Our industrial robots drive their compact wrist gearboxes with small geared motors that sit under the robot's cover. We need a flange-mounted AC servo motor with a helical pinion, a holding brake and a resolver for these axes.

1. Volume: 4,000 a year.
2. Rating: 750 W, 2.4 N m continuous at 3,000 rpm and 7.2 N m peak, in both directions. Top speed is 4,000 rpm.
3. Existing cabinet: a 200 V servo drive giving 4 A continuous and 13 A peak, 24 V DC for the brake, 7 V at 10 kHz for the resolver, and a PTC input that must trip if any phase overheats, at standstill too.
4. With the power off, the shaft must be held against 2.4 N m.
5. The robot's wheel needs a pinion of 11 teeth, left-handed, normal module 0.8, pressure angle 20°, helix 22°, profile shift 0.3. The teeth lie from 20.5 to 34.5 mm ahead of the mounting face.
6. The gearbox offers a 44 H7 bore and four M6 threads on a 58 mm square. Its O-ring needs a seat in the motor's face, 45 mm inside, 54.5 mm outside and 1.5 mm deep. Nothing wider than the bore may stand ahead of the face.
7. Gearbox oil reaches the motor and must stay out of it.
8. Space: 80 mm square and 215 mm behind the mounting face, with 60 mm more for flexible leads.
9. Mass: at most 3.2 kg.
10. Cooling: still air of 40 °C, no fan. The gearbox carries off heat like a 250 mm square metal plate.
11. Slow movements must be smooth: cogging below 2% of rated torque.
12. The resolver must be adjustable and the brake replaceable with the motor left on its gearbox.

The designer's answer:

**What the pinion does to the motor**

The rating is consistent: 2.4 N m at 314 rad/s is 754 W. The pinion is the harder problem. Its pitch diameter is 11 × 0.8 / cos 22° = 9.49 mm, so 7.2 N m of peak torque means 1,517 N along the pitch circle. With the separating force that makes 1,630 N across the shaft, and the helix adds about 615 N along it, either way. All of this acts 27 mm ahead of the mounting face.

So the bearing nearest the pinion should take the thrust. If the rear bearing were the fixed one, the frame would outgrow the shaft between the bearings by 11 × 10⁻⁶ × 101 mm × 85 K = 0.09 mm when hot, and the helix would turn that movement into an angle error. I fix the front bearing and let the rear one float against a 40 N wave washer.

The order along the shaft becomes pinion, seal, fixed bearing, rotor, floating bearing, brake, resolver. A brake between rotor and rear bearing would lengthen the span and could only be changed by opening the motor. Behind the rear bearing it comes out from the back.

**A pinion too thin for its shaft**

A one-piece shaft and pinion looks simpler. But a hob of 12 mm radius needs about 10 mm to run out from the tooth roots up to an 18.5 mm shaft, and I would have to case-harden and regrind a shaft over 200 mm long with three keyways. I make the pinion separately in 16MnCr5, 40.5 mm long, hobbed, case-hardened and pressed into a 42CrMo4 shaft. The hob's run-out then hides inside the socket.

The weakest section is the 7.9 mm waist behind the teeth. At peak the side load, 8.25 mm away, and the thrust at the pitch radius together bend it with 14.8 N m; over 48.4 mm³ that is 305 MPa. It rises to 330 MPa 1.5 mm further back, where the moment has grown to 17.2 N m but the diameter only to 8.1 mm. A DIN 743 hand estimate gives about 430 MPa of endurance, and a margin of about 1.2 once torsion is included. The press fit is 0.021 to 0.040 mm tight over nearly 18 mm. At the loosest, 115 MPa of pressure and a friction of 0.12 hold about 50 N m.

The front bearing carries 1,630 × 143/101 = 2.3 kN at peak. A 6004 has a static rating near 5 kN, and its 20 mm bore passes over the nose. At rated torque its equivalent load is about 0.8 kN, which against 9.4 kN gives some 1,600 million turns, or 9,000 hours of unbroken full load. Its inner ring sits between a collar and a shimmed circlip, and its outer ring between a shoulder and a screwed retainer. The rear bearing is a 6001.

**Torque within the length**

The rotor is 35 mm across and 63 mm long. Rated torque then asks for about 20 kPa of shear at its surface, reasonable without a fan. A 30 mm rotor at the same shear would need 86 mm of length and push the motor to 217 mm behind the face, over the limit.

For smoothness I pair 12 slots with 10 poles. They cog 60 times a turn, where 12 slots and 8 poles cog 24 times and harder. I estimate under 1% of rated torque. Thirty neodymium magnets sit on three keyed sleeves of sintered steel under an aramid band. A magnet of 3.6 g pulls outward with only about 10 N at 4,000 rpm. The running gap is 0.5 mm.

Each tooth carries 38 turns of 0.75 mm wire, four coils in series a phase, in star. In a closed ring a winding needle would need a free lane in every slot, wider than the 0.5 to 1 mm I leave between coils. So the teeth hang together by 0.5 mm hinges at the rim: the stack is opened flat, wound in layers and rolled shut. At 4 A the wire carries 9 A/mm², and the copper loses 3 × 4² × 1.33 ohm = 64 W when warm. With 2.5 N m in the air gap the line voltage from rotation is 2.5 × 314 / (√3 × 4) = 113 V, and 151 V at 4,000 rpm. The drop over the winding's resistance and inductance comes on top.

PET liners and PPS caps keep 2.5 mm of creepage to the iron. At standstill one phase can run hotter than the others, so a 140 °C PTC bead sits on a coil of each phase.

**A frame that leaves its corners free**

The M6 heads need the corners of a 70 mm square, while the stator needs a 62 mm bore. The housing is therefore a cross with arms 43 mm wide. A sharp inner corner would lie at 30.4 mm radius, inside the 31 mm bore; rounded to R6 it leaves a 1.9 mm web.

Those webs settle the material. The housing is shrunk onto the stack 0.07 to 0.17 mm tight. At the tightest, 0.17/62 × 69 GPa is 190 MPa on average, and I estimate 215 MPa in the webs. That is too much for a common die casting, so the housing is a 6061-T6 extrusion, sawn and bored. That alloy yields at about 240 MPa, too close for an estimate, so the webs need a proper stress calculation before release. Warmed to 180 °C it opens by about 0.23 mm and drops over the stack. In service, heat takes back 0.06 mm of the grip, so a lug on every sheet also locks the stack in a groove.

The flange is gravity die cast in A356, because it closes the oil space and its machined seats should be free of gas pores. The rear housing, end shield and sensor cover are die cast in A380; 4,000 a year justifies the dies. Spigots centre the frame's joints and dowels clock them. Four short M4 screws hold the housing to the flange, and four 116 mm tie screws reach through to the rear housing.

A 21 × 38 × 7 FKM lip seal fills the boss and runs on a hardened sleeve.

**Brake, resolver and wires**

The bought spring-applied brake holds 2.4 N m and opens with 24 V and 8 W. Its disc slides on a keyed, splined hub. The size 15 resolver is keyed to the shaft. Its stator turns in the end shield until a clamp ring with three screws grips it.

Coil ends are soldered to a ring-shaped board. Phase and thermistor wires pass through a window in the rear housing and run beside the brake, where the brake's own leads join them, to three sockets in the end shield. The resolver has its own socket. Cover, sleeves, wires and plugs are one harness made up on the bench.

**Putting it together, and opening it again**

The complete rotor goes into the flange and the retainer holds it. The stator in its housing is guided over the magnets and held by the short screws. Rear housing, hub, brake, end shield and resolver follow, then the lip seal, the harness, and last the hot-surface sign.

For service, four screws free the cover, a fifth frees the earth wire, and four plugs part. Slackening the clamp ring lets the resolver be set. Taking off resolver and end shield exposes the brake's three screws; the resolver is phased again afterwards. The wrist must be propped first, as nothing holds it once the brake is off.

**Check against the brief**

- Volume: met; the castings, stampings and mouldings suit 4,000 a year.
- Rating: to be tested. 4 A should give 2.4 N m and 13 A 7.2 N m. Whether 200 V are enough for 4,000 rpm, and for 13 A at speed, must be worked out with the winding's inductance. The waist is the weakest section of the pinion that I have calculated; the root and flank strength of its teeth at peak is still to be worked out.
- Cabinet supplies: met for the resolver, bought for 7 V and 10 kHz; open for the phases until the voltage they need is known; whether the 24 V output can feed the stronger brake must still be checked. PTC input: every phase has its bead, but whether they trip soon enough at 13 A is to be tested.
- Holding 2.4 N m: missed, as the brake is rated at exactly that value, with no reserve. Warm or worn, it could let the wrist sink onto someone, so it must give way to one that still holds 1.3 × 2.4 = 3.1 N m in that state. A second friction disc would double the torque at the same spring force, but the magnet would have to pull over a wider gap. Its pull, its current and its length, of which 20.5 mm is free, have to be worked out with the brake's maker.
- Pinion: tooth data and position met. The hardened flanks are polished, not ground, and I estimate that the overhung pinion tilts 0.03 mm over its face at rated torque. The wheel needs that much lead correction; whether it can have it is a question to the robot's builder, still open.
- Gearbox fit: met, with a 44 h7 boss, the O-ring seat, and nothing wider ahead of the face.
- Oil: to be tested at the lip.
- Space: met, at 71 mm square and 194.5 mm behind the face; the leads reach 40 mm further.
- Mass: met at a nominal 2.7 kg; my tally of the pieces comes nearer 2.8, which leaves 0.4 kg for the stronger brake.
- Heat: to be tested. I estimate 125 °C in the winding and 107 °C on the housing, which is too hot to touch. A hot-surface sign of 40 × 26 mm is therefore glued to the housing, and the manual must make it a condition that the robot's cover opens only with a tool, which you have yet to confirm. The heat test must also give the cooling time before service, to be stated in the manual and on the sign.
- Cogging: to be tested, estimated under 1%.
- Service: met. The rear rim slightly overlaps the line of the M6 screws, so fitting or removing the whole motor takes a long ball-ended key, leaned a degree or two.

The model below still has the 2.4 N m brake. I won't release the motor before the stronger brake is in, the calculations and tests still open above are passed, and the cooling time stands on the sign and in the manual.

design.py (build123d, millimetres) builds the pieces and their assembly, and ends with product, the parts list, where each made piece names the folder of its shop programs. Its other words: bodies: what moves as one, the first standing still; joins: how the copies of a body hold; joints: a tree, each at 0 in the pose drawn; flexible: thin and springy; cables: drawn only; order: each copy with the way it comes from, and how far; show: about six seconds of the product at work; stands: false if it is held, hung or bolted down; mounted: what a wall, door or bench holds; set: formed after fitting; part_of: the larger machine; in_place: wound, tied or threaded where it sits; yearly: how many are made in a year; spec: the ratings, loads, sizes and flows of such a product; drives: what moves each axis; tolerances: datums, sizes and fits that matter, by piece. Part 1 of 3:

FILE: design.py
"""AC servo motor for an industrial robot: 750 W, 200 V, 3,000 rpm, with holding brake, resolver and helical pinion."""

import math

from build123d import *


# Sizes named ..._Z lie along the shaft from the flange's face, positive to the rear. Angles are as seen from the rear.
LENGTH, SIDE = 229, 70  # without the leads
RIB_W = 43  # each of the four flats, between the corner reliefs
RIB_R = 3
RELIEF_R = 6
LEAD_IN = 0.5
EDGE = 0.3
SLIP = 0.03  # play of a rotor sleeve on shaft and key
SPIGOT_PLAY, SPIGOT_BAND = 0.01, [-0.009, 0.01]  # h6: the frame's three spigots centre the bearings and the resolver
CLAMP_GAP = 0.2  # by which a clamped ring stands proud of its seat; a bearing may be 0.12 narrow
M3_CLEAR, M4_CLEAR, M6_CLEAR = 3.4, 4.5, 6.6
M3_CORE, M4_CORE = 2.5, 3.3
CAP_HEADS = {3: (5.5, 2.5), 4: (7, 3)}  # ISO 4762: head and socket
DIAGONALS = (45, 135, 225, 315)
THIRDS = (0, 120, 240)

# Flange
PLATE_T = 11
FLANGE_T = 18
CORNER_CLIP = 2.3
FLANGE_DRAFT = 1.5
FLANGE_STOCK, FLANGE_CORE_D, FLANGE_FILLET = 1, 34.5, 1.5
MOUNT_PITCH = 58
MOUNT_SINK_D = 8.5
BOSS_H = 5
PILOT_D, PILOT_PLAY, BOSS_CHAMFER = 44, 0.01, 1  # h7: it centres the motor in the gearbox's bore of 44 H7
BOSS_GROOVE_D, BOSS_GROOVE_W = 43, 1.5
O_RING_SEAT_BORE, O_RING_SEAT_D, O_RING_SEAT_DEPTH = 45, 54.5, 1.5
SCREW_PCD = 70
SHORT_SCREW_ANGLES = [a - 15 for a in DIAGONALS]
TIE_SCREW_ANGLES = [a + 15 for a in DIAGONALS]
COUNTERBORE_D, COUNTERBORE_DEPTH = 8, 4.5
SHORT_SCREW_L, TIE_SCREW_L, TIE_SCREW_THREAD, TIE_SHANK_D = 25, 116, 20, 3.55
SPIGOT_H = 3
DOWEL_D, DOWEL_L, DOWEL_TIGHT, DOWEL_CLEAR, DOWEL_DEPTH = 2.5, 8, 2.48, 2.6, 4.5  # ISO 2338
DOWEL_R, DOWEL_ANGLE = 34, 70

# Lip seal of form A, trade size 21 x 38 x 7, and its sleeve
SEAL_D, SEAL_OD, SEAL_W = 21, 38, 7
SEAL_Z = 2.5  # its back
SEAL_SLEEVE_Z, SEAL_SLEEVE_L, SEAL_SLEEVE_D, SEAL_SLEEVE_EDGE = -5, 8, SEAL_D - 0.02, 0.2

# Bearings 6004 and 6001, sealed, with grease for 150 C: bore, outside, width, and the two rings' shoulders
FRONT_BORE, FRONT_OD, FRONT_W = 20, 42, 12
REAR_BORE, REAR_OD, REAR_W = 12, 28, 8
FRONT_SHOULDERS, REAR_SHOULDERS = (27, 35), (17.1, 22.9)
FRONT_BEARING_Z = FLANGE_T + SPIGOT_H - FRONT_W
RETAINER_Z = FRONT_BEARING_Z + FRONT_W
RETAINER_D, RETAINER_BORE, RETAINER_T, RETAINER_PCD = 57, 36, 2, 49
RETAINER_THREAD = 7
SHIM_D, SHIM_T = 28, 1  # DIN 988, picked in steps of 0.1 to leave the inner ring no end play
WAVE_OD, WAVE_ID, WAVE_T, WAVE_H = 27.6, 23, 0.3, 1.4  # 3.4 high when free

# Housing
HOUSING_L = 94
SEAM_Z = FLANGE_T + HOUSING_L
HOUSING_BORE, END_TURN_ROOM_D, FRONT_BORE_L = 58, 60.4, 5
HOUSING_THREAD = 13
GROOVE_FLARE = 30
SIGN_L, SIGN_W, SIGN_T = 40, 26, 0.2  # the housing gets too hot to touch; the rear housing stands 0.5 prouder

# Stator: 12 teeth hinged at the rim, which are opened out flat to be wound in layers; 38 turns of 0.75 wire a tooth, four coils in series a phase, in star
STACK_Z = 34.5
STATOR_D, STATOR_BORE, SHRINK_FIT = 62, 36, 0.12  # the housing is shrunk on at 180 C
STATOR_KEY_W, STATOR_KEY_H, STATOR_KEY_R, STATOR_KEY_PLAY = 4, 1.5, 0.5, 0.3  # a lug on every sheet, in a groove of the housing, clocks the stack and locks it against turning
SHEET_T, SHEETS = 0.5, 126
STACK_L = SHEETS * SHEET_T
STACK_END_Z = STACK_Z + STACK_L
SLOTS, TOOTH_W = 12, 4.2
TOOTH_PITCH = 360 / SLOTS
SLOT_MOUTH_W, SHOE_R, YOKE_R, SLOT_CORNER = 2.4, 19, 27.6, 0.3  # the shoes lie square to the slot, the yoke square to the tooth
HINGE_WEB, HINGE_HOLE, SLIT_W = 0.5, 0.6, 0.01
HINGE_R = (STATOR_D + SHRINK_FIT - HINGE_HOLE) / 2 - HINGE_WEB
PEG_R, PEG_D, PEG_L, PEG_HOLE = 29.1, 1, 1.5, 1.1
INSULATOR_D, INSULATOR_BORE, INSULATOR_W, INSULATOR_H = 59.8, 36.1, 12.4, 8.7
SADDLE_H, SADDLE_R, SADDLE_WALL, TOOTH_LIP_H, MOULD_DRAFT = 3.4, 1, 1.3, 6, 0.6
STAKE_D, STAKE_H = 1.8, 0.5
LINER_T, LINER_OVERHANG, LINER_BEND_R, LINER_LAP, LINER_PLAY = 0.2, 2.5, 0.2, 2.5, 0.03  # 2.5 of creepage to the iron all round
COIL_FROM_R, COIL_TO_R, COIL_LANES = 19.25, YOKE_R - LINER_T, (0.52, 0.25)  # off the slot's middle, for the liner's flaps
COIL_END_R, COIL_END_SPAN = 22.5, 5.6  # where a coil's two ends rise to the board
BOARD_Z = STACK_END_Z + INSULATOR_H
BOARD_D, BOARD_BORE, BOARD_T = 61.4, 33, 1.6
COIL_END_D, COIL_HOLE, WIRE_HOLE = 0.8, 1, 1.4  # the ends are tinned
PHASE_PAD_R, PHASE_PAD_ANGLES = 26.5, (165, 180, 195)  # U, V, W
PTC_R, PTC_TEETH, PTC_SIZE = 20.6, (6, 8, 9), (2.2, 3.2, 1.8)  # a sleeved bead on a coil of each phase: V, U, W

# Rotor: 10 poles, which with 12 slots cog by under 1% of the rated torque
POLES, MAGNETS_IN_ROW, MAGNET_W, MAGNET_OD = 10, 3, 8.2, 34.6
MAGNET_L = STACK_L / MAGNETS_IN_ROW
ROTOR_BORE, ROTOR_SLEEVE_D, MAGNET_SEAT_R, GLUE_LINE = 17, 31, 14.3, 0.04
ROTOR_KEY = dict(width=5, length=56, in_shaft=3, in_hub=2.3)  # DIN 6885 A; it clocks the poles to the resolver's key
BAND_T = 0.2

# Pinion
TIP_Z, PINION_FACE, PINION_CHAMFER = -34.5, 14.5, 0.5
NOSE_Z = TIP_Z + PINION_FACE
TEETH, MODULE, HELIX, SHIFT = 11, 0.8, -22, 0.3  # left-handed; the hardened flanks are polished in the tumbler, not ground
PINION_PITCH_D = TEETH * MODULE / math.cos(math.radians(HELIX))
PINION_D = PINION_PITCH_D + 2 * MODULE * (1 + SHIFT)
PINION_ANGLE = 8
CENTRE_D, CENTRE_MOUTH_D, CENTRE_DEPTH = 2, 4.25, 4.5  # DIN 332 A
SHANK_D, SHANK_L = 11.5, 26  # as thick as the teeth; the press fit starts 7 inside the shaft's nose
WAIST_D, WAIST_FILLET, RUN_OUT_R = 7.9, 1.5, 12  # case-hardened and polished: 305 MPa of bending at peak torque, and it endures 430 by DIN 743
WAIST_AT = PINION_FACE - LEAD_IN + WAIST_FILLET
AIR_POCKET_D, AIR_POCKET_L = 6, 5  # takes the air that the shank drives ahead

# Rear housing
RIM_Z, REAR_Z = 166, 175
REAR_SIDE, REAR_RIB_W, RIM_D, RIM_BLEND = 71, 44.4, 83, 0.6
OUTER_DRAFT, INNER_DRAFT, DIE_STOCK = 0.7, 1.3, 0.6
WALL, DIE_FILLET = 3, 0.8
ROOM_D, POCKET_W, POCKET_REACH = 61, 36.6, 66.2  # at the open end
TIE_BOSS_D, DOWEL_BOSS_D, TIE_BOSS_H, TIE_THREAD = 9, 6.5, 14.5, 9.8
REAR_BEARING_Z = SEAM_Z
REAR_SEAT_Z = REAR_BEARING_Z + REAR_W + WAVE_H
BEARING_BOSS_D, SHAFT_HOLE_D = 35, 20
LEAD_WINDOW_R, LEAD_WINDOW_W, LEAD_WINDOW_L = 27, 9, 22
SHIELD_PILOT_D, SHIELD_PILOT_L = 62, 6
RIM_SCREW_R, RIM_THREAD, RIM_DOWEL_ANGLE = 37.5, 5.8, 234

# Brake, 2.4 N m at rest, and its hub
BRAKE_Z = 123
BRAKE_D, BRAKE_BORE, BRAKE_BODY_L, BRAKE_PCD = 54, 24, 16, 47
BRAKE_PILOT_D, BRAKE_PILOT_L, BRAKE_PILOT_PLAY, BRAKE_PAD_D, BRAKE_SCREW_L = 33, 2, 0.1, 7, 25
BRAKE_COIL_ID, BRAKE_COIL_OD, BRAKE_COIL_L = 30, 41, 11
BRAKE_GAP, ARMATURE_T, DISC_D, DISC_T, END_PLATE_T = 0.15, 3, 39, 4, 2.5
BRAKE_SPACER_D, BRAKE_NOTCH_W, BRAKE_SPRING_D, BRAKE_SPRING_DEPTH = 5, 6.5, 4, 10
BRAKE_SPACER_ANGLES = [a + 60 for a in THIRDS]
BRAKE_SPRING_ANGLES = [a + 30 for a in range(0, 360, 60)]
BRAKE_OUTLET = (-28, -8.5, 10)
ARMATURE_Z = BRAKE_Z + BRAKE_BODY_L + BRAKE_GAP
DISC_Z = ARMATURE_Z + ARMATURE_T
HUB_Z, HUB_L, HUB_BORE, SPLINES, SPLINE_MODULE = 137, 12, 10, 20, 1
HUB_KEY = dict(width=3, length=10, in_shaft=1.8, in_hub=1.4)  # DIN 6885 A

# Resolver, size 15
RESOLVER_Z = 156
RESOLVER_D, RESOLVER_L, RESOLVER_ROTOR_D, RESOLVER_BORE, RESOLVER_GAP = 37, 16, 20, 8, 0.3
RESOLVER_END_Z = RESOLVER_Z + RESOLVER_L
RESOLVER_KEY = dict(width=2, length=8, in_shaft=1.2, in_hub=1)  # DIN 6885 A
NUT_D, NUT_PITCH, NUT_AF, NUT_H, NUT_INSERT_H, NUT_WASHER_T = 6, 1, 10, 5.2, 1.8, 1.6  # ISO 7040, tightened to 4 N m
SUPPORT_D, SUPPORT_T = 14, 1.2  # DIN 988 S, between the shaft's shoulder and the resolver's rotor
CLAMP_R, CLAMP_BOSS_H, CLAMP_THREAD = 22, 8, 8
CLAMP_RING_BORE, CLAMP_RING_D, CLAMP_RING_T, CLAMP_EAR_W = 33.4, 39.4, 2, 8

# Shaft
NOSE_D, NOSE_TIP_D, NOSE_CONE = 18.5, 13, 0.6
COLLAR_D, COLLAR_L, NECK_D, TAIL_D = 24, 3, 15, 11.5
PINION_PRESS, SEAL_SLEEVE_PRESS = 0.04, 0.015  # the pinion swells the nose, which adds to the sleeve's grip
BEARING_FIT, HUB_FIT, KEY_FIT, KEY_PLAY = 0.004, 0.01, 0.02, 0.2
SHAFT_END_Z = 182.5
THREAD_RELIEF_D, THREAD_RELIEF_W = 4.6, 2
END_CENTRE_D, END_CENTRE_DEPTH = 2.5, 2.2
FRONT_CLIP = dict(groove=19, slot=1.3, thick=1.2, lug=4, band=2.6, hole=2, wide=4, gap=3.6)  # DIN 471 20
HUB_CLIP = dict(groove=9.6, slot=1.1, thick=1, lug=3.3, band=1.8, hole=1.5, wide=3, gap=2.4)  # DIN 471 10
FRONT_CLIP_Z = FRONT_BEARING_Z - SHIM_T - FRONT_CLIP["thick"]
SHAFT_STEPS = [  # diameter, and where it ends
    (NOSE_D - 0.1, SEAL_SLEEVE_Z),
    (NOSE_D + SEAL_SLEEVE_PRESS, SEAL_SLEEVE_Z + SEAL_SLEEVE_L),
    (FRONT_BORE + BEARING_FIT, RETAINER_Z),
    (COLLAR_D, RETAINER_Z + COLLAR_L),
    (FRONT_BORE + 1, STACK_Z),
    (ROTOR_BORE - SLIP, STACK_END_Z),
    (NECK_D, REAR_BEARING_Z),
    (REAR_BORE + BEARING_FIT, REAR_BEARING_Z + REAR_W + 1),
    (TAIL_D, HUB_Z),
    (HUB_BORE - HUB_FIT, RESOLVER_Z - SUPPORT_T),
    (RESOLVER_BORE - HUB_FIT, RESOLVER_END_Z - LEAD_IN),
    (NUT_D, SHAFT_END_Z),
]

# End shield, gasket and sensor cover
SHIELD_T, SHIELD_SIDE, SHIELD_RIM_D, DISH_D, CUP_D, CUP_LIP_D, CUP_FLOOR_T = 5, 69, 82, 54, 40.8, 33, 2.5
SHIELD_END_Z = REAR_Z + SHIELD_T
SHIELD_WINDOW_R, SHIELD_WINDOW_W, SHIELD_WINDOW_CORNER = 23.5, 5, 2
COVER_SCREW_R, COVER_SCREW_ANGLES = 36.5, [a - 10 for a in DIAGONALS]  # these holes, and the earth's, end on the solid rim
EARTH_R, EARTH_ANGLE, LUG_T, LUG_REACH, LUG_H = 36.5, 55, 0.8, 5.5, 8
EARTH_WASHER_T, LOCK_WASHER_T = 0.5, 1
GASKET_BORE, GASKET_T, COVER_FOOT_H = 55, 1.5, 1.2  # the cover's feet stop the squeeze at a fifth
COVER_Z = SHIELD_END_Z + COVER_FOOT_H
END_Z = TIP_Z + LENGTH
COVER_FLANGE_D, COVER_FLANGE_T, COVER_EAR_W, COVER_EAR_T = 61.5, 2.5, 7, 4.3
COVER_LIP_L, COVER_TOP_T, COVER_WALL, COVER_DRAFT = 3, 1.5, 2, 3

# Leads: where each leaves the cover, which way it bends, and its sleeve
POWER_LEAD = dict(r=14, angle=186, lean=121, d=7, straight=3, radius=21, bend=70, tail=5, hole=10, flange=2)
SIGNAL_LEAD = dict(r=15, angle=-6, lean=92, d=5, straight=3, radius=15, bend=80, tail=4, hole=8, flange=1.8)
SLEEVE_WALL, SLEEVE_SQUEEZE, SLEEVE_INSIDE, PLUG_GRIP, TIE_W = 0.7, 0.2, 7.5, 4, 2.5  # squeezed in grommet, tie and plug
PLUG_D, PLUG_L, PLUG_NOSE_D, PLUG_NOSE_L, PLUG_COLLAR_D, PLUG_COLLAR_L = 17.5, 18, 15, 3, 21, 5
PLUG_CHAMBER_D, PLUG_CHAMBER_L = 14.5, 11
CONTACT_L, POWER_CONTACT_D, POWER_CONTACT_R, SIGNAL_CONTACT_D, SIGNAL_CONTACT_R = 6.5, 2, 4, 1, 6.3
SIGNAL_PLUG_D, SIGNAL_PLUG_L = 12, 16
PHASE_WIRE_D, THIN_WIRE_D, RESOLVER_CABLE_D = 1.8, 1.2, 3.5
CHANNEL_R = 29.6  # the leads' way between brake and wall

# Plugs under the cover: three sockets latch in the end shield's windows, and one stands on the resolver
PHASE_SOCKET = dict(angle=60, length=12, poles=3, pitch=3.5, wire=PHASE_WIRE_D)
BRAKE_SOCKET = dict(angle=318, length=8.5, poles=2, pitch=3.5, wire=THIN_WIRE_D)
PTC_SOCKET = dict(angle=282, length=6.5, poles=2, pitch=2.5, wire=THIN_WIRE_D)
RESOLVER_SOCKET = dict(angle=240, length=7, poles=1, pitch=0, wire=RESOLVER_CABLE_D)
SHIELD_SOCKETS = (PHASE_SOCKET, BRAKE_SOCKET, PTC_SOCKET)
SOCKET_W, SOCKET_L, SOCKET_WALL, SOCKET_PROUD, SOCKET_ARM, BARB = 4.8, 10, 0.6, 1.7, 0.8, 0.4
INNER_NOSE_L, INNER_HEAD_L, WIRE_SUNK = 6, 3.5, 2
RESOLVER_SOCKET_R, RESOLVER_SOCKET_FOOT = 12.2, 2.3

AXIS_HEIGHT = REAR_SIDE / 2
UP = (Align.CENTER, Align.CENTER, Align.MIN)
DOWN = (Align.CENTER, Align.CENTER, Align.MAX)


def tan(degrees):
    return math.tan(math.radians(degrees))


def polar(r, degrees):
    return r * math.cos(math.radians(degrees)), r * math.sin(math.radians(degrees))


def on_circle(r, angles, z=0):
    return [(*polar(r, a), z) for a in angles]


def half_section(*points):
    """Half the section of a round piece, from (diameter, z) corners."""
    with BuildSketch(Plane.XZ) as section:
        Polygon(*[(d / 2, z) for d, z in points], align=None)
    return section.sketch


def ring_section(bore, d, length, inner=0, outer=0, z=0):
    """Half the section of a ring, with chamfers on its inner and outer edges."""
    corners = [(bore + 2 * inner, 0), (d - 2 * outer, 0), (d, outer), (d, length - outer), (d - 2 * outer, length), (bore + 2 * inner, length), (bore, length - inner), (bore, inner)]
    return half_section(*dict.fromkeys((across, z + along) for across, along in corners))


def disc(d, z, x=0, y=0):
    with BuildSketch(Plane.XY.offset(z)) as outline:
        with Locations((x, y)):
            Circle(d / 2)
    return outline.sketch


def cross_section(side, rib, z=0):
    """The body's outline: a square with its corners relieved for the mounting screws."""
    with BuildSketch(Plane.XY.offset(z)) as cross:
        Rectangle(side, rib)
        Rectangle(rib, side)
        fillet(cross.vertices().sort_by_distance((0, 0, 0))[:4], RELIEF_R)
        fillet(cross.vertices().sort_by_distance((0, 0, 0))[-8:], RIB_R)
    return cross.sketch


def rim_section(side, d, z):
    """A square whose corners lie on a circle."""
    with BuildSketch(Plane.XY.offset(z)) as rim:
        Rectangle(side, side)
        Circle(d / 2, mode=Mode.INTERSECT)
    return rim.sketch


def inside_corners(part, *levels):
    """The edges at these heights where a wall stands on a floor."""
    return [edge for z in levels for edge in part.edges().filter_by(Plane.XY).filter_by_position(Axis.Z, z - 0.01, z + 0.01) if edge.is_interior]


def tapped_hole(d, core, thread, z=0, way=1):
    """Half the section of a blind tapped hole that starts at z; the drill goes two pitches deeper."""
    depth = thread + 2 * (d - core)
    return half_section(*[(across, z + way * along) for across, along in [(0, 0), (d, 0), (d, thread), (core, thread), (core, depth), (0, depth + core / 2 / tan(70))]])


def blind_tap(d, core, thread, way=1):
    with BuildPart() as hole:
        revolve(tapped_hole(d, core, thread, 0, way), Axis.Z)
    return hole.part


def gear_outline(teeth, module, helix=0, shift=0, play=0):
    """Involute teeth of 20 degrees, in the plane square to the axis; play thickens them all round."""
    pitch_r = teeth * module / math.cos(math.radians(helix)) / 2
    pressure = math.atan(tan(20) / math.cos(math.radians(helix)))
    base_r, tip_r, root_r = pitch_r * math.cos(pressure), pitch_r + module * (1 + shift) + play, pitch_r - module * (1.25 - shift) + play

    def half_tooth(r):
        roll = math.acos(min(base_r / r, 1))
        return math.degrees((math.pi / 2 + 2 * shift * tan(20)) / teeth + play / pitch_r + math.tan(pressure) - pressure - math.tan(roll) + roll)

    start_r, pitch = max(base_r, root_r + 0.4 * module), 360 / teeth
    radii = [start_r + (tip_r - start_r) * k / 4 for k in range(5)]
    with BuildSketch() as outline:
        with BuildLine():
            for a in (k * pitch for k in range(teeth)):
                Spline(*[polar(r, a - half_tooth(r)) for r in radii])
                ThreePointArc(polar(tip_r, a - half_tooth(tip_r)), polar(tip_r, a), polar(tip_r, a + half_tooth(tip_r)))
                Spline(*[polar(r, a + half_tooth(r)) for r in reversed(radii)])
                ThreePointArc(polar(start_r, a + half_tooth(start_r)), polar(root_r, a + pitch / 2), polar(start_r, a + pitch - half_tooth(start_r)))
        make_face()
    return outline.sketch


# Frame


def flange_casting():
    with BuildPart() as casting:
        with BuildSketch(Plane.XY.offset(-FLANGE_STOCK)) as plate:
            Rectangle(SIDE, SIDE)
            chamfer(plate.vertices(), CORNER_CLIP)
        extrude(amount=PLATE_T + FLANGE_STOCK, taper=FLANGE_DRAFT)
        neck_side = SIDE - 2 * (PLATE_T + FLANGE_STOCK) * tan(FLANGE_DRAFT)
        extrude(cross_section(neck_side, RIB_W, PLATE_T), FLANGE_T - PLATE_T + FLANGE_STOCK, taper=FLANGE_DRAFT)
        extrude(disc(HOUSING_BORE + 2.5 * FLANGE_STOCK, FLANGE_T + FLANGE_STOCK), SPIGOT_H, taper=3)
        extrude(disc(O_RING_SEAT_BORE + 2.5 * FLANGE_STOCK, -FLANGE_STOCK), -BOSS_H, taper=3)
        fillet(inside_corners(casting, -FLANGE_STOCK, FLANGE_T + FLANGE_STOCK), FLANGE_FILLET)
        extrude(disc(FLANGE_CORE_D, -BOSS_H - FLANGE_STOCK), BOSS_H + RETAINER_Z + 2 * FLANGE_STOCK, taper=2, mode=Mode.SUBTRACT)
    return casting.part


BOSS_OUTLINE = [(PILOT_D - 2 * BOSS_CHAMFER, -BOSS_H), (PILOT_D - PILOT_PLAY, BOSS_CHAMFER - BOSS_H), (PILOT_D - PILOT_PLAY, 0)]
SEAL_BORE = [(SEAL_OD + 2 * LEAD_IN, -BOSS_H), (SEAL_OD, LEAD_IN - BOSS_H), (SEAL_OD, SEAL_Z), (RETAINER_BORE, SEAL_Z)]
HUB_FACE_Z = RETAINER_Z - CLAMP_GAP
FLANGE_SPIGOT = [(HOUSING_BORE - SPIGOT_PLAY - 2 * LEAD_IN, HUB_FACE_Z), (HOUSING_BORE - SPIGOT_PLAY, HUB_FACE_Z - LEAD_IN), (HOUSING_BORE - SPIGOT_PLAY, FLANGE_T)]
FRONT_SEAT = [(FRONT_OD + 2 * LEAD_IN, HUB_FACE_Z), (FRONT_OD, HUB_FACE_Z - LEAD_IN), (FRONT_OD, FRONT_BEARING_Z), (RETAINER_BORE, FRONT_BEARING_Z)]
MOUNT_HOLES = [(x * MOUNT_PITCH / 2, y * MOUNT_PITCH / 2) for x, y in ((1, 1), (-1, 1), (-1, -1), (1, -1))]


def make_flange():
    clear, front, back = 2 * SIDE, -2 * BOSS_H, 2 * FLANGE_T
    with BuildPart() as flange:
        add(flange_casting())
        revolve(half_section((0, front), (clear, front), (clear, 0), *BOSS_OUTLINE[::-1], *SEAL_BORE, *FRONT_SEAT[::-1], *FLANGE_SPIGOT, (clear, FLANGE_T), (clear, back), (0, back)), Axis.Z, mode=Mode.SUBTRACT)
        revolve(ring_section(BOSS_GROOVE_D, PILOT_D, BOSS_GROOVE_W, z=-BOSS_GROOVE_W), Axis.Z, mode=Mode.SUBTRACT)
        revolve(ring_section(O_RING_SEAT_BORE, O_RING_SEAT_D, O_RING_SEAT_DEPTH), Axis.Z, mode=Mode.SUBTRACT)
        with Locations(Plane.XY.rotated((180, 0, 0))):
            with Locations(*MOUNT_HOLES):
                CounterSinkHole(M6_CLEAR / 2, MOUNT_SINK_D / 2, FLANGE_T, counter_sink_angle=90)
            with Locations(*on_circle(SCREW_PCD / 2, SHORT_SCREW_ANGLES + TIE_SCREW_ANGLES)):
                CounterBoreHole(M4_CLEAR / 2, COUNTERBORE_D / 2, COUNTERBORE_DEPTH, FLANGE_T)
        with Locations(*on_circle(RETAINER_PCD / 2, DIAGONALS, HUB_FACE_Z)):
            add(blind_tap(3, M3_CORE, RETAINER_THREAD, -1), mode=Mode.SUBTRACT)
        with Locations((*polar(DOWEL_R, DOWEL_ANGLE), FLANGE_T)):
            Hole(DOWEL_CLEAR / 2, DOWEL_DEPTH)
    return flange.part


STACK_SEAT = STACK_Z - FLANGE_T
HOUSING_BORES = [(STATOR_D + 2 * LEAD_IN, HOUSING_L), (STATOR_D, HOUSING_L - LEAD_IN), (STATOR_D, STACK_SEAT), (END_TURN_ROOM_D, STACK_SEAT),
                 (END_TURN_ROOM_D, FRONT_BORE_L), (HOUSING_BORE, FRONT_BORE_L), (HOUSING_BORE, LEAD_IN), (HOUSING_BORE + 2 * LEAD_IN, 0)]


def stator_key(play=0):
    """The stack's lug, behind the top tooth."""
    with BuildSketch() as key:
        RectangleRounded(STATOR_KEY_W + play, STATOR_D / 2 + STATOR_KEY_H + play, STATOR_KEY_R + play, align=(Align.CENTER, Align.MIN))
    return key.sketch


def stator_groove():
    """It is extruded with the housing; its mouth flares to clear the fillets at the lug's root."""
    flare_r = STATOR_D / 2 + SLOT_CORNER
    depth = flare_r - YOKE_R
    with BuildSketch() as groove:
        add(stator_key(STATOR_KEY_PLAY))
        with Locations((0, flare_r)):
            Trapezoid(STATOR_KEY_W + STATOR_KEY_PLAY + 2 * depth * tan(GROOVE_FLARE), depth, 90 - GROOVE_FLARE, align=(Align.CENTER, Align.MAX))
    return groove.sketch


def make_housing():
    with BuildPart() as housing:
        extrude(cross_section(SIDE, RIB_W), HOUSING_L)
        chamfer(housing.faces().filter_by(Plane.XY).edges(), EDGE)  # the two seams
        revolve(half_section((0, HOUSING_L), *HOUSING_BORES, (0, 0)), Axis.Z, mode=Mode.SUBTRACT)
        extrude(stator_groove(), HOUSING_L, mode=Mode.SUBTRACT)
        with Locations(*on_circle(SCREW_PCD / 2, TIE_SCREW_ANGLES)):
            Hole(M4_CLEAR / 2)
        with Locations(*on_circle(SCREW_PCD / 2, SHORT_SCREW_ANGLES)):
            Hole(M4_CORE / 2)
            Hole(2, HOUSING_THREAD)  # M4
        with Locations(*[(*polar(DOWEL_R, DOWEL_ANGLE), z) for z in (0, HOUSING_L)]):
            Hole(DOWEL_TIGHT / 2, DOWEL_L / 2)
    return housing.part


REAR_L = REAR_Z - SEAM_Z
PAD_H = BRAKE_Z - SEAM_Z
REAR_SEAT_H = REAR_SEAT_Z - SEAM_Z


def rear_housing_room():
    """The hollow of the rear housing: round for the brake, with a pocket under each flat."""
    with BuildPart() as room:
        with BuildSketch(Plane.XY.offset(REAR_L + DIE_STOCK)) as mouth:
            RectangleRounded(POCKET_REACH, POCKET_W, 3.5)
            RectangleRounded(POCKET_W, POCKET_REACH, 3.5)
            Circle(ROOM_D / 2)
            fillet(mouth.vertices().sort_by_distance((0, 0, 0))[:8], 1)
        extrude(amount=WALL - REAR_L - DIE_STOCK, taper=INNER_DRAFT)
        for x, y, _ in on_circle(SCREW_PCD / 2, TIE_SCREW_ANGLES):
            extrude(disc(TIE_BOSS_D + 1, 0, x, y), TIE_BOSS_H, taper=2, mode=Mode.SUBTRACT)
        extrude(disc(DOWEL_BOSS_D + 0.5, 0, *polar(DOWEL_R, DOWEL_ANGLE)), DOWEL_DEPTH + WALL, taper=3, mode=Mode.SUBTRACT)
        extrude(disc(BEARING_BOSS_D + 0.5, 0), PAD_H + BRAKE_PILOT_L, taper=3, mode=Mode.SUBTRACT)
        for angle in THIRDS:
            with BuildSketch():
                with Locations(Rot(0, 0, angle)):
                    with Locations((BRAKE_PCD / 2, 0)):
                        Circle(BRAKE_PAD_D / 2 + 0.5)
                        Rectangle(BRAKE_PCD / 4, WALL + 1, align=(Align.MAX, Align.CENTER))  # rib to the bearing boss
            extrude(amount=PAD_H + DIE_STOCK, taper=3, mode=Mode.SUBTRACT)
        fillet(room.edges().group_by(Axis.Z)[0], DIE_FILLET)
    return room.part


def rear_housing_casting():
    with BuildPart() as casting:
        extrude(rim_section(REAR_SIDE, RIM_D, REAR_L + DIE_STOCK), RIM_Z - REAR_Z - DIE_STOCK, taper=OUTER_DRAFT)
        fillet(casting.edges().group_by(Axis.Z)[0].filter_by(GeomType.CIRCLE), RIM_BLEND)
        side = REAR_SIDE - 2 * (REAR_Z - RIM_Z + DIE_STOCK) * tan(OUTER_DRAFT)
        extrude(cross_section(side, REAR_RIB_W, RIM_Z - SEAM_Z), SEAM_Z - RIM_Z - DIE_STOCK, taper=OUTER_DRAFT)
        add(rear_housing_room(), mode=Mode.SUBTRACT)
        spigot, root, tip = STATOR_D + 2 * DIE_STOCK, -DIE_STOCK, -SPIGOT_H - DIE_STOCK
        revolve(half_section((spigot + 0.4, root), (spigot, tip), (STATOR_D - 5, tip), (STATOR_D - 5.6, root)), Axis.Z)
        fillet(inside_corners(casting, root), DIE_FILLET)
        seat = REAR_OD - 2 * DIE_STOCK
        revolve(half_section((0, root), (seat, root), (seat - 1, REAR_SEAT_H - DIE_STOCK), (SHAFT_HOLE_D + 0.4, REAR_SEAT_H - DIE_STOCK), (SHAFT_HOLE_D, PAD_H + BRAKE_PILOT_L), (0, PAD_H + BRAKE_PILOT_L)), Axis.Z, mode=Mode.SUBTRACT)
        fillet(casting.edges().filter_by(GeomType.CIRCLE).filter_by(lambda e: abs(e.radius - (seat - 1) / 2) < 0.001), DIE_FILLET)
        with BuildSketch(Plane.XY.offset(tip)):
            with Locations((-LEAD_WINDOW_R, 0)):
                RectangleRounded(LEAD_WINDOW_W + 0.8, LEAD_WINDOW_L, 2)
        extrude(amount=WALL + DIE_FILLET - tip, taper=3, mode=Mode.SUBTRACT)
    return casting.part


REAR_SPIGOT = [(STATOR_D - SPIGOT_PLAY - 2 * LEAD_IN, -SPIGOT_H), (STATOR_D - SPIGOT_PLAY, LEAD_IN - SPIGOT_H), (STATOR_D - SPIGOT_PLAY, 0)]
REAR_SEAT = [(REAR_OD + 2 * LEAD_IN, -DIE_STOCK), (REAR_OD, LEAD_IN - DIE_STOCK), (REAR_OD, REAR_SEAT_H)]
SHIELD_SEAT = [(SHIELD_PILOT_D + 2 * LEAD_IN, REAR_L), (SHIELD_PILOT_D, REAR_L - LEAD_IN), (SHIELD_PILOT_D, REAR_L - SHIELD_PILOT_L - 1)]


def make_rear_housing():
    clear, front, back = 2 * SIDE, -2 * SPIGOT_H, REAR_L + 2
    with BuildPart() as housing:
        add(rear_housing_casting())
        revolve(half_section((0, front), (0, -SPIGOT_H), *REAR_SPIGOT, (clear, 0), (clear, front)), Axis.Z, mode=Mode.SUBTRACT)
        revolve(half_section((0, -DIE_STOCK), *REAR_SEAT, (0, REAR_SEAT_H)), Axis.Z, mode=Mode.SUBTRACT)
        revolve(half_section((0, back), (clear, back), (clear, REAR_L), *SHIELD_SEAT, (0, SHIELD_SEAT[-1][1])), Axis.Z, mode=Mode.SUBTRACT)
        revolve(ring_section(BRAKE_PILOT_D - BRAKE_PILOT_PLAY, BRAKE_D + 2, BRAKE_PILOT_L + 1, z=PAD_H), Axis.Z, mode=Mode.SUBTRACT)  # the brake's pads and pilot
        with Locations(*on_circle(SCREW_PCD / 2, TIE_SCREW_ANGLES)):
            add(blind_tap(4, M4_CORE, TIE_THREAD), mode=Mode.SUBTRACT)
        with Locations(*on_circle(BRAKE_PCD / 2, THIRDS, PAD_H)):
            Hole(1.5, PAD_H + 1)  # M3
        with Locations(*on_circle(RIM_SCREW_R, DIAGONALS, REAR_L)):
            add(blind_tap(3, M3_CORE, RIM_THREAD, -1), mode=Mode.SUBTRACT)
        with Locations((*polar(DOWEL_R, DOWEL_ANGLE), 0)):
            Hole(DOWEL_CLEAR / 2, DOWEL_DEPTH)
        with Locations((*polar(RIM_SCREW_R, RIM_DOWEL_ANGLE), REAR_L)):
            Hole(DOWEL_TIGHT / 2, DOWEL_L / 2)
    return housing.part


DISH_FLOOR = RESOLVER_END_Z - CLAMP_GAP - REAR_Z
CUP_FLOOR = RESOLVER_Z - REAR_Z


def end_shield_casting():
    stock, tip, back = DIE_STOCK, CUP_FLOOR - CUP_FLOOR_T, SHIELD_T + DIE_STOCK
    with BuildPart() as casting:
        extrude(rim_section(SHIELD_SIDE, SHIELD_RIM_D, back), -SHIELD_T - 2 * stock, taper=2)
        extrude(disc(SHIELD_PILOT_D + 2 * stock + 0.4, -stock), stock - SHIELD_PILOT_L, taper=2)
        extrude(disc(CUP_D + 1, -SHIELD_PILOT_L), tip + SHIELD_PILOT_L, taper=1.5)
        for x, y, _ in on_circle(CLAMP_R, THIRDS):
            extrude(disc(BRAKE_PAD_D, -SHIELD_PILOT_L, x, y), -CLAMP_BOSS_H, taper=3)
        dish, cup = DISH_D - 2 * stock, RESOLVER_D - 2 * stock
        revolve(half_section((0, back), (dish, back), (dish - 1, DISH_FLOOR + stock), (cup, DISH_FLOOR + stock), (cup - 1.3, CUP_FLOOR + stock), (CUP_LIP_D + 0.4, CUP_FLOOR + stock), (CUP_LIP_D, tip), (0, tip)), Axis.Z, mode=Mode.SUBTRACT)
        fillet(inside_corners(casting, -stock, -SHIELD_PILOT_L, DISH_FLOOR + stock, CUP_FLOOR + stock), DIE_FILLET)
    return casting.part


SHIELD_SPIGOT = [(SHIELD_PILOT_D - SPIGOT_PLAY - 2 * LEAD_IN, -SHIELD_PILOT_L), (SHIELD_PILOT_D - SPIGOT_PLAY, LEAD_IN - SHIELD_PILOT_L), (SHIELD_PILOT_D - SPIGOT_PLAY, 0)]
SHIELD_BORES = [(DISH_D + 2 * LEAD_IN, SHIELD_T), (DISH_D, SHIELD_T - LEAD_IN), (DISH_D, DISH_FLOOR), (RESOLVER_D + 2 * EDGE, DISH_FLOOR), (RESOLVER_D, DISH_FLOOR - EDGE), (RESOLVER_D, CUP_FLOOR)]


def window_length(socket):
    return socket["length"] + 2 * SHIELD_WINDOW_CORNER


def make_end_shield():
    clear, back = 2 * SIDE, SHIELD_T + 2
    with BuildPart() as shield:
        add(end_shield_casting())
        revolve(half_section(*SHIELD_SPIGOT, (clear, 0), (clear, -SHIELD_PILOT_L)), Axis.Z, mode=Mode.SUBTRACT)
        revolve(half_section((0, back), (clear, back), (clear, SHIELD_T), *SHIELD_BORES, (0, CUP_FLOOR)), Axis.Z, mode=Mode.SUBTRACT)
        with BuildSketch(Plane.XY.offset(DISH_FLOOR)):
            for socket in SHIELD_SOCKETS:
                with PolarLocations(SHIELD_WINDOW_R, 1, socket["angle"]):
                    RectangleRounded(SHIELD_WINDOW_W, window_length(socket), SHIELD_WINDOW_CORNER)
        extrude(amount=-SHIELD_PILOT_L - DISH_FLOOR - DIE_FILLET, mode=Mode.SUBTRACT)
        with Locations(*on_circle(RIM_SCREW_R, DIAGONALS)):
            Hole(M3_CLEAR / 2)
        with Locations(polar(RIM_SCREW_R, RIM_DOWEL_ANGLE)):
            Hole(DOWEL_CLEAR / 2)
        with Locations(*on_circle(COVER_SCREW_R, COVER_SCREW_ANGLES), polar(EARTH_R, EARTH_ANGLE)):
            Hole(1.5)  # M3
        with Locations(*on_circle(CLAMP_R, THIRDS, DISH_FLOOR)):
            add(blind_tap(3, M3_CORE, CLAMP_THREAD, -1), mode=Mode.SUBTRACT)
    return shield.part


def make_cover_gasket():
    with BuildPart() as gasket:
        with BuildSketch():
            Circle(COVER_FLANGE_D / 2)
            Circle(GASKET_BORE / 2, mode=Mode.SUBTRACT)
        extrude(amount=GASKET_T)
    return gasket.part


COVER_H = END_Z - COVER_Z


def make_sensor_cover():
    lip, bore = DISH_D - 0.3, DISH_D - 2 * COVER_WALL
    with BuildPart() as cover:
        extrude(disc(COVER_FLANGE_D, 0), COVER_FLANGE_T, taper=COVER_DRAFT)
        extrude(disc(DISH_D, COVER_FLANGE_T), COVER_H - COVER_FLANGE_T, taper=COVER_DRAFT)
        fillet(cover.edges().group_by(Axis.Z)[-1], 2.5)
        fillet(cover.edges().filter_by(GeomType.CIRCLE).filter_by(lambda e: abs(e.radius - DISH_D / 2) < 0.01), 0.8)
        extrude(disc(lip, 0), -COVER_LIP_L, taper=COVER_DRAFT)
        fillet(inside_corners(cover, 0), 0.5)
        with BuildSketch():
            with PolarLocations((bore / 2 + COVER_SCREW_R) / 2, len(COVER_SCREW_ANGLES), COVER_SCREW_ANGLES[0]):
                SlotCenterToCenter(COVER_SCREW_R - bore / 2, COVER_EAR_W)
        extrude(amount=COVER_EAR_T, taper=COVER_DRAFT)
        extrude(disc(bore, -COVER_LIP_L), COVER_LIP_L + COVER_H - COVER_TOP_T, taper=COVER_DRAFT, mode=Mode.SUBTRACT)
        fillet(cover.edges().filter_by_position(Axis.Z, COVER_H - COVER_TOP_T - 0.01, COVER_H - COVER_TOP_T + 0.01), 1)
        for x, y, _ in on_circle(COVER_SCREW_R, COVER_SCREW_ANGLES):
            extrude(disc(COVER_EAR_W - 0.2, 0, x, y), -COVER_FOOT_H, taper=COVER_DRAFT)
            extrude(disc(M3_CLEAR + 0.6, -COVER_FOOT_H, x, y), COVER_FOOT_H + COVER_EAR_T, taper=COVER_DRAFT, mode=Mode.SUBTRACT)
        for lead in (POWER_LEAD, SIGNAL_LEAD):
            extrude(disc(lead["hole"] + 0.16, COVER_H - COVER_TOP_T, *polar(lead["r"], lead["angle"])), COVER_TOP_T, taper=COVER_DRAFT, mode=Mode.SUBTRACT)
    return cover.part


def make_bearing_retainer():
    with BuildPart() as retainer:
        with BuildSketch():
            Circle(RETAINER_D / 2)
            Circle(RETAINER_BORE / 2, mode=Mode.SUBTRACT)
            with Locations(*on_circle(RETAINER_PCD / 2, DIAGONALS)):
                Circle(M3_CLEAR / 2, mode=Mode.SUBTRACT)
        extrude(amount=RETAINER_T)
    return retainer.part


def make_clamp_ring():
    """It bears on the whole rim of the resolver's stator, and the tips of its ears on the end shield."""
    with BuildPart() as ring:
        with BuildSketch() as flat:
            Circle(CLAMP_RING_D / 2)
            with PolarLocations(CLAMP_R / 2, len(THIRDS)):
                SlotCenterToCenter(CLAMP_R, CLAMP_EAR_W)
            fillet(flat.vertices().sort_by_distance((0, 0, 0))[:2 * len(THIRDS)], CLAMP_RING_T / 2)
            Circle(CLAMP_RING_BORE / 2, mode=Mode.SUBTRACT)
            with Locations(*on_circle(CLAMP_R, THIRDS)):
                Circle(M3_CLEAR / 2, mode=Mode.SUBTRACT)
        extrude(amount=CLAMP_RING_T)
    return ring.part


# Stator


def turned(x, y, degrees):
    return polar(math.hypot(x, y), math.degrees(math.atan2(y, x)) + degrees)


def beside_slot(along, off):
    """A point so far along a slot and so far off its middle, toward the tooth that lies along x."""
    return turned(along, -off, TOOTH_PITCH / 2)


def slot_half_width(r):
    return r * tan(TOOTH_PITCH / 2) - TOOTH_W / 2 / math.cos(math.radians(TOOTH_PITCH / 2))


SHOE_ROOT, SHOE_TIP = beside_slot(SHOE_R, slot_half_width(SHOE_R)), beside_slot(SHOE_R, SLOT_MOUTH_W / 2)
SLOT_APEX_R = YOKE_R / math.cos(math.radians(TOOTH_PITCH / 2))
SLOT_SIDE = [(STATOR_BORE / 2 - 1, SLOT_MOUTH_W / 2), (SHOE_R, SLOT_MOUTH_W / 2), (SHOE_R, slot_half_width(SHOE_R)), turned(YOKE_R, -TOOTH_W / 2, TOOTH_PITCH / 2)]
SLOT_OUTLINE = [*[(r, -half) for r, half in SLOT_SIDE], (SLOT_APEX_R, 0), *SLOT_SIDE[::-1]]
TOOTH_ANGLES = [k * TOOTH_PITCH for k in range(SLOTS)]


def make_lamination():
    """Twelve teeth, one of them along x. The yoke is sheared behind each slot up to a thin hinge."""
    with BuildSketch() as slot:
        Polygon(*SLOT_OUTLINE, align=None)
        fillet(slot.vertices().group_by(Axis.X)[-2], SLOT_CORNER)
        Rectangle(HINGE_R, SLIT_W, align=(Align.MIN, Align.CENTER))  # the sheared faces touch
        with Locations((HINGE_R, 0)):
            Circle(HINGE_HOLE / 2)
    with BuildPart() as lamination:
        with BuildSketch() as sheet:
            Circle((STATOR_D + SHRINK_FIT) / 2)
            add(stator_key())
            fillet(sheet.edges().filter_by(Axis.Y).vertices().group_by(Axis.Y)[0], SLOT_CORNER)
            with PolarLocations(0, SLOTS, TOOTH_PITCH / 2):
                add(slot.sketch, mode=Mode.SUBTRACT)
            Circle(STATOR_BORE / 2, mode=Mode.SUBTRACT)
            with PolarLocations(PEG_R, SLOTS):
                Circle(PEG_HOLE / 2, mode=Mode.SUBTRACT)
        extrude(amount=SHEET_T)
    return lamination.part


def saddle_core():
    """The hollow under an insulator's saddle."""
    with BuildPart() as core:
        with BuildSketch():
            with Locations(((SHOE_ROOT[0] + YOKE_R) / 2, 0)):
                SlotOverall(YOKE_R - SHOE_ROOT[0], TOOTH_W - 2 * SADDLE_WALL)
        extrude(amount=SADDLE_H - SADDLE_WALL, taper=2)
    return core.part


def make_front_insulator():
    """The cap on one end of a tooth: a rounded saddle between the two liners, with a cheek on the yoke and a lip on the shoe."""
    with BuildPart() as insulator:
        with BuildSketch(Plane.YZ.offset(SHOE_ROOT[0] - LEAD_IN)) as saddle:
            Rectangle(TOOTH_W, SADDLE_H, align=(Align.CENTER, Align.MIN))
            fillet(saddle.vertices().group_by(Axis.Y)[-1], SADDLE_R)
        extrude(amount=YOKE_R - SHOE_ROOT[0] + 2 * LEAD_IN)
        with BuildSketch():
            with Locations((YOKE_R, 0)):
                Rectangle(INSULATOR_D, INSULATOR_W, align=(Align.MIN, Align.CENTER))
            Circle(INSULATOR_D / 2, mode=Mode.INTERSECT)
        extrude(amount=INSULATOR_H, taper=MOULD_DRAFT)
        with BuildSketch():
            shoe = [SHOE_ROOT, SHOE_TIP, beside_slot(*SLOT_SIDE[0])]
            Polygon(*[(x, -y) for x, y in shoe[::-1]], *shoe, align=None)
            Circle(INSULATOR_BORE / 2, mode=Mode.SUBTRACT)
        extrude(amount=TOOTH_LIP_H, taper=MOULD_DRAFT)
        add(saddle_core(), mode=Mode.SUBTRACT)
        with Locations((PEG_R, 0)):
            Cylinder(PEG_D / 2, PEG_L, align=DOWN)
        chamfer(insulator.edges().group_by(Axis.Z)[0], PEG_D / 5)
    return insulator.part


def rear_insulator_moulding(pin_length):
    with BuildPart() as moulding:
        add(make_front_insulator())
        with Locations((PEG_R, 0, INSULATOR_H)):
            Cylinder(PEG_D / 2, pin_length, align=UP)
    return moulding.part


def make_rear_insulator():
    with BuildPart() as insulator:
        add(rear_insulator_moulding(BOARD_T))
        with Locations((PEG_R, 0, INSULATOR_H + BOARD_T)):
            Cylinder(STAKE_D / 2, STAKE_H, align=UP)  # the pin's head, staked hot over the board
    return insulator.part


LINER_L = STACK_L + 2 * LINER_OVERHANG


def liner_side(inset):
    """The corners of a liner's outer face, or of one so far inside it: short flap, shoe, tooth, yoke and long flap."""
    short, long, slant = 2 * LINER_PLAY + LINER_T + inset, LINER_PLAY + inset, math.cos(math.radians(TOOTH_PITCH / 2))
    return [beside_slot(SHOE_R + LINER_LAP, short), beside_slot(SHOE_R + inset, short), beside_slot(SHOE_R + inset, slot_half_width(SHOE_R + inset) - inset / slant),
            (YOKE_R - inset, TOOTH_W / 2 + inset), (YOKE_R - inset, (YOKE_R - inset) * tan(TOOTH_PITCH / 2) - long / slant), beside_slot(SHOE_R + LINER_T, long)]


def make_slot_liner():
    """It wraps one side of a coil: its flaps are folded over after winding, close the slot and part the phases."""
    with BuildPart() as liner:
        with BuildSketch():
            with BuildLine():
                FilletPolyline(*liner_side(0), radius=LINER_BEND_R + LINER_T)
                FilletPolyline(*liner_side(LINER_T), radius=LINER_BEND_R)
                for end in (0, -1):
                    Line(liner_side(0)[end], liner_side(LINER_T)[end])
            make_face()
        extrude(amount=LINER_L / 2, both=True)
    return liner.part


COIL_INSIDE_W = TOOTH_W + 2 * LINER_T


def coil_build(r):
    """The winding's thickness on each side of its tooth: six layers at the yoke, with 9, 9, 9, 7, 3 and 1 turns."""
    lane = COIL_LANES[0] + (COIL_LANES[1] - COIL_LANES[0]) * (r - COIL_FROM_R) / (COIL_TO_R - COIL_FROM_R)
    return r * tan(TOOTH_PITCH / 2) - lane / math.cos(math.radians(TOOTH_PITCH / 2)) - COIL_INSIDE_W / 2


def make_coil():
    """The turns are drawn as one body, about the middle of their tooth"""
    length = STACK_L + 2 * SADDLE_H
    with BuildPart() as coil:
        for r in (COIL_FROM_R, COIL_TO_R):
            with BuildSketch(Plane.YZ.offset(r)):
                RectangleRounded(COIL_INSIDE_W + 2 * coil_build(r), length + 2 * coil_build(r), coil_build(r) + SADDLE_R)
        loft(ruled=True)
        with BuildSketch(Plane.YZ):
            RectangleRounded(COIL_INSIDE_W, length, SADDLE_R)
        extrude(amount=STATOR_D / 2, mode=Mode.SUBTRACT)
        chamfer(coil.faces().sort_by(Axis.X)[-1].edges(), LINER_BEND_R)
        with Locations(*[(COIL_END_R, side * COIL_END_SPAN / 2, length / 2 + 1) for side in (-1, 1)]):
            Cylinder(COIL_END_D / 2, INSULATOR_H - SADDLE_H + BOARD_T - 0.3, align=UP)  # its start and its finish
    return coil.part

def coil_end(tooth, side):
    """Where a coil's start (-1) or finish (1) passes the board."""
    return turned(COIL_END_R, side * COIL_END_SPAN / 2, tooth * TOOTH_PITCH)


def make_connection_board():
    with BuildPart() as board:
        with BuildSketch():
            Circle(BOARD_D / 2)
            Circle(BOARD_BORE / 2, mode=Mode.SUBTRACT)
        extrude(amount=BOARD_T)
        with Locations(*[coil_end(tooth, side) for tooth in range(SLOTS) for side in (-1, 1)]):
            Hole(COIL_HOLE / 2)
        with Locations(*on_circle(PHASE_PAD_R, PHASE_PAD_ANGLES)):
            Hole(WIRE_HOLE / 2)
        with PolarLocations(PEG_R, SLOTS):
            Hole(PEG_HOLE / 2)
    return board.part


def make_thermistor():
    with BuildPart() as bead:
        Box(*PTC_SIZE, align=UP)
        fillet(bead.edges().filter_by(Axis.Z), 0.8)
    return bead.part


# Rotor


def shaft_outline(diameters):
    """(diameter, z) corners from nose to tail, with a lead-in at the start of each seat."""
    corners, start = [(NOSE_TIP_D, NOSE_Z)], NOSE_Z + NOSE_CONE
    for before, d, after, (_, end) in zip([diameters[0], *diameters], diameters, [*diameters[1:], 0], SHAFT_STEPS):
        rise, fall = (step if step < LEAD_IN else EDGE if after else NUT_PITCH for step in ((d - before) / 2, (d - after) / 2))
        corners += [(d - 2 * rise, start), (d, start + rise)] if rise > 0 else [(d, start)]
        corners += [(d, end - fall), (d - 2 * fall, end)] if fall > 0 else [(d, end)]
        start = end
    return list(dict.fromkeys((round(d, 3), round(z, 3)) for d, z in corners))


SHAFT_GROOVES = [  # diameter, start, width
    (FRONT_CLIP["groove"], FRONT_CLIP_Z, FRONT_CLIP["slot"]),
    (HUB_CLIP["groove"], HUB_Z + HUB_L, HUB_CLIP["slot"]),
    (THREAD_RELIEF_D, SHAFT_STEPS[-2][1], THREAD_RELIEF_W),
]
KEYWAYS = [(HUB_KEY, HUB_BORE, HUB_Z + HUB_L / 2), (RESOLVER_KEY, RESOLVER_BORE, RESOLVER_Z + RESOLVER_L / 2), (ROTOR_KEY, ROTOR_BORE, STACK_Z + STACK_L / 2)]


def make_shaft():
    with BuildPart() as shaft:
        floor = NOSE_Z + SHANK_L  # the pinion is pressed home against it
        pocket = [(0, floor + AIR_POCKET_L + AIR_POCKET_D / 2 / tan(70)), (AIR_POCKET_D, floor + AIR_POCKET_L), (AIR_POCKET_D, floor)]
        socket = [*pocket, (SHANK_D, floor), (SHANK_D, NOSE_Z + EDGE), (SHANK_D + 2 * EDGE, NOSE_Z)]
        revolve(half_section(*socket, *shaft_outline([d for d, _ in SHAFT_STEPS]), (END_CENTRE_D, SHAFT_END_Z), (0, SHAFT_END_Z - END_CENTRE_DEPTH)), Axis.Z)
        for d, z, width in SHAFT_GROOVES:
            revolve(ring_section(d, COLLAR_D, width, z=z), Axis.Z, mode=Mode.SUBTRACT)
        for key, seat, z in KEYWAYS:
            with BuildSketch(Plane.YZ.offset(seat / 2 - key["in_shaft"])):
                with Locations((0, z)):
                    SlotOverall(key["length"] + KEY_PLAY, key["width"] - KEY_FIT, rotation=90)  # P9
            extrude(amount=key["width"], mode=Mode.SUBTRACT)
    return shaft.part


PINION_L = PINION_FACE + SHANK_L
PINION_SHANK = [(SHANK_D + PINION_PRESS, WAIST_AT), (SHANK_D + PINION_PRESS, PINION_L - 1), (SHANK_D - 0.5, PINION_L)]


def make_pinion():
    twist = math.degrees(2 * WAIST_AT * tan(HELIX) / PINION_PITCH_D)
    cone = (CENTRE_MOUTH_D - CENTRE_D) / 2 / tan(30)
    waist, clear = (WAIST_D / 2, WAIST_AT), WAIST_D / 2 + RUN_OUT_R
    with BuildPart() as pinion:
        add(Solid.extrude_linear_with_rotation(gear_outline(TEETH, MODULE, HELIX, SHIFT).face(), (0, 0, 0), (0, 0, WAIST_AT), twist))
        revolve(half_section((0, WAIST_AT), *PINION_SHANK, (0, PINION_L)), Axis.Z)
        with BuildSketch(Plane.XZ):  # a fillet behind the teeth, and the hob's round up to the shank
            with BuildLine():
                front = TangentArc(waist, (WAIST_D / 2 + WAIST_FILLET, WAIST_AT - WAIST_FILLET), tangent=(0, -1))
                rear = TangentArc(waist, (clear, WAIST_AT + RUN_OUT_R), tangent=(0, 1))
                Polyline(front @ 1, (clear, WAIST_AT - WAIST_FILLET), rear @ 1)
            make_face()
        revolve(axis=Axis.Z, mode=Mode.SUBTRACT)
        revolve(half_section((PINION_D - 3 * PINION_CHAMFER, -PINION_CHAMFER / 2), (PINION_D + 2, -PINION_CHAMFER / 2), (PINION_D + 2, PINION_CHAMFER + 1)), Axis.Z, mode=Mode.SUBTRACT)
        revolve(half_section((0, 0), (CENTRE_MOUTH_D, 0), (CENTRE_D, cone), (CENTRE_D, CENTRE_DEPTH), (0, CENTRE_DEPTH + CENTRE_D / 2 / tan(59))), Axis.Z, mode=Mode.SUBTRACT)
    return pinion.part


def make_seal_sleeve():
    with BuildPart() as sleeve:
        revolve(ring_section(NOSE_D, SEAL_SLEEVE_D, SEAL_SLEEVE_L, SEAL_SLEEVE_EDGE, EDGE), Axis.Z)
    return sleeve.part


def rotor_outline():
    """A flat seat for each magnet, with a rib between two of them."""
    with BuildSketch() as outline:
        Circle(ROTOR_SLEEVE_D / 2)
        with PolarLocations(MAGNET_SEAT_R, POLES):
            Rectangle(MAGNET_W, MAGNET_W + 2 * GLUE_LINE, align=(Align.MIN, Align.CENTER), mode=Mode.SUBTRACT)
    return outline.sketch


def rotor_bore(d):
    with BuildSketch() as bore:
        Circle(d / 2)
        Rectangle(ROTOR_BORE / 2 + ROTOR_KEY["in_hub"], ROTOR_KEY["width"] + SLIP, align=(Align.MIN, Align.CENTER))
        fillet(bore.vertices().group_by(Axis.X)[-1], EDGE)
    return bore.sketch


def make_rotor_sleeve():
    """One of three; the balancing holes in the end faces differ from rotor to rotor"""
    with BuildPart() as sleeve:
        extrude(rotor_outline(), MAGNET_L)
        extrude(rotor_bore(ROTOR_BORE), MAGNET_L, mode=Mode.SUBTRACT)
        Cone(ROTOR_BORE / 2 + LEAD_IN, ROTOR_BORE / 2 - LEAD_IN, 2 * LEAD_IN, align=UP, mode=Mode.SUBTRACT)
    return sleeve.part


def make_magnet():
    with BuildPart() as magnet:
        with BuildSketch():
            with Locations((MAGNET_SEAT_R + GLUE_LINE, 0)):
                Rectangle(MAGNET_W, MAGNET_W, align=(Align.MIN, Align.CENTER))
            Circle(MAGNET_OD / 2, mode=Mode.INTERSECT)
        extrude(amount=MAGNET_L)
    return magnet.part


def make_rotor_band():
    with BuildPart() as band:
        revolve(ring_section(MAGNET_OD + 0.02, MAGNET_OD + 2 * BAND_T, STACK_L), Axis.Z)
    return band.part


def make_brake_hub():
    with BuildPart() as hub:
        extrude(gear_outline(SPLINES, SPLINE_MODULE), HUB_L)
        revolve(ring_section(HUB_BORE, (SPLINES + 2) * SPLINE_MODULE + 0.02, HUB_L, EDGE, LEAD_IN), Axis.Z, mode=Mode.INTERSECT)
        Box(HUB_BORE / 2 + HUB_KEY["in_hub"], HUB_KEY["width"], HUB_L, align=(Align.MIN, Align.CENTER, Align.MIN), mode=Mode.SUBTRACT)
    return hub.part


# Bought units


def make_brake_body():
    with BuildPart() as body:
        revolve(ring_section(BRAKE_BORE, BRAKE_D, BRAKE_BODY_L, outer=LEAD_IN), Axis.Z)
        revolve(half_section((0, 0), (BRAKE_PILOT_D + 2 * LEAD_IN, 0), (BRAKE_PILOT_D, LEAD_IN), (BRAKE_PILOT_D, BRAKE_PILOT_L + 0.5), (0, BRAKE_PILOT_L + 0.5)), Axis.Z, mode=Mode.SUBTRACT)
        revolve(ring_section(BRAKE_COIL_ID, BRAKE_COIL_OD, BRAKE_COIL_L, z=BRAKE_BODY_L - BRAKE_COIL_L), Axis.Z, mode=Mode.SUBTRACT)
        with Locations(*on_circle(BRAKE_PCD / 2, THIRDS)):
            Hole(M3_CLEAR / 2)
        with Locations(*on_circle(BRAKE_PCD / 2, BRAKE_SPRING_ANGLES, BRAKE_BODY_L)):
            Hole(BRAKE_SPRING_D / 2 + 0.1, BRAKE_SPRING_DEPTH)
        with Locations(*on_circle(BRAKE_PCD / 2, BRAKE_SPACER_ANGLES, BRAKE_BODY_L)):
            Cylinder(BRAKE_SPACER_D / 2, BRAKE_GAP + ARMATURE_T + DISC_T, align=UP)
        with Locations(BRAKE_OUTLET):
            Box(6, 4, 4, align=DOWN)  # where its two leads come out
    return body.part


def make_brake_coil():
    with BuildPart() as coil:
        revolve(ring_section(BRAKE_COIL_ID + 0.04, BRAKE_COIL_OD - 0.04, BRAKE_COIL_L - 1), Axis.Z)
    return coil.part


def make_brake_spring():
    with BuildPart() as spring:
        revolve(ring_section(BRAKE_SPRING_D - 1.4, BRAKE_SPRING_D, BRAKE_SPRING_DEPTH + BRAKE_GAP), Axis.Z)
    return spring.part


def notched_plate(bore):
    """A brake plate, notched for the heads of the mounting screws."""
    with BuildSketch() as plate:
        Circle(BRAKE_D / 2 - 0.5)
        Circle(bore / 2, mode=Mode.SUBTRACT)
        with PolarLocations(BRAKE_PCD / 2 + 3, 3):
            SlotCenterToCenter(6, BRAKE_NOTCH_W, mode=Mode.SUBTRACT)
    return plate.sketch


def make_brake_armature():
    with BuildPart() as armature:
        extrude(notched_plate(BRAKE_BORE), ARMATURE_T)
        with BuildSketch():
            with PolarLocations(BRAKE_PCD / 2 + 3, 3, BRAKE_SPACER_ANGLES[0]):
                SlotCenterToCenter(6, BRAKE_SPACER_D + 0.1)  # it slides on the spacers
        extrude(amount=ARMATURE_T, mode=Mode.SUBTRACT)
    return armature.part
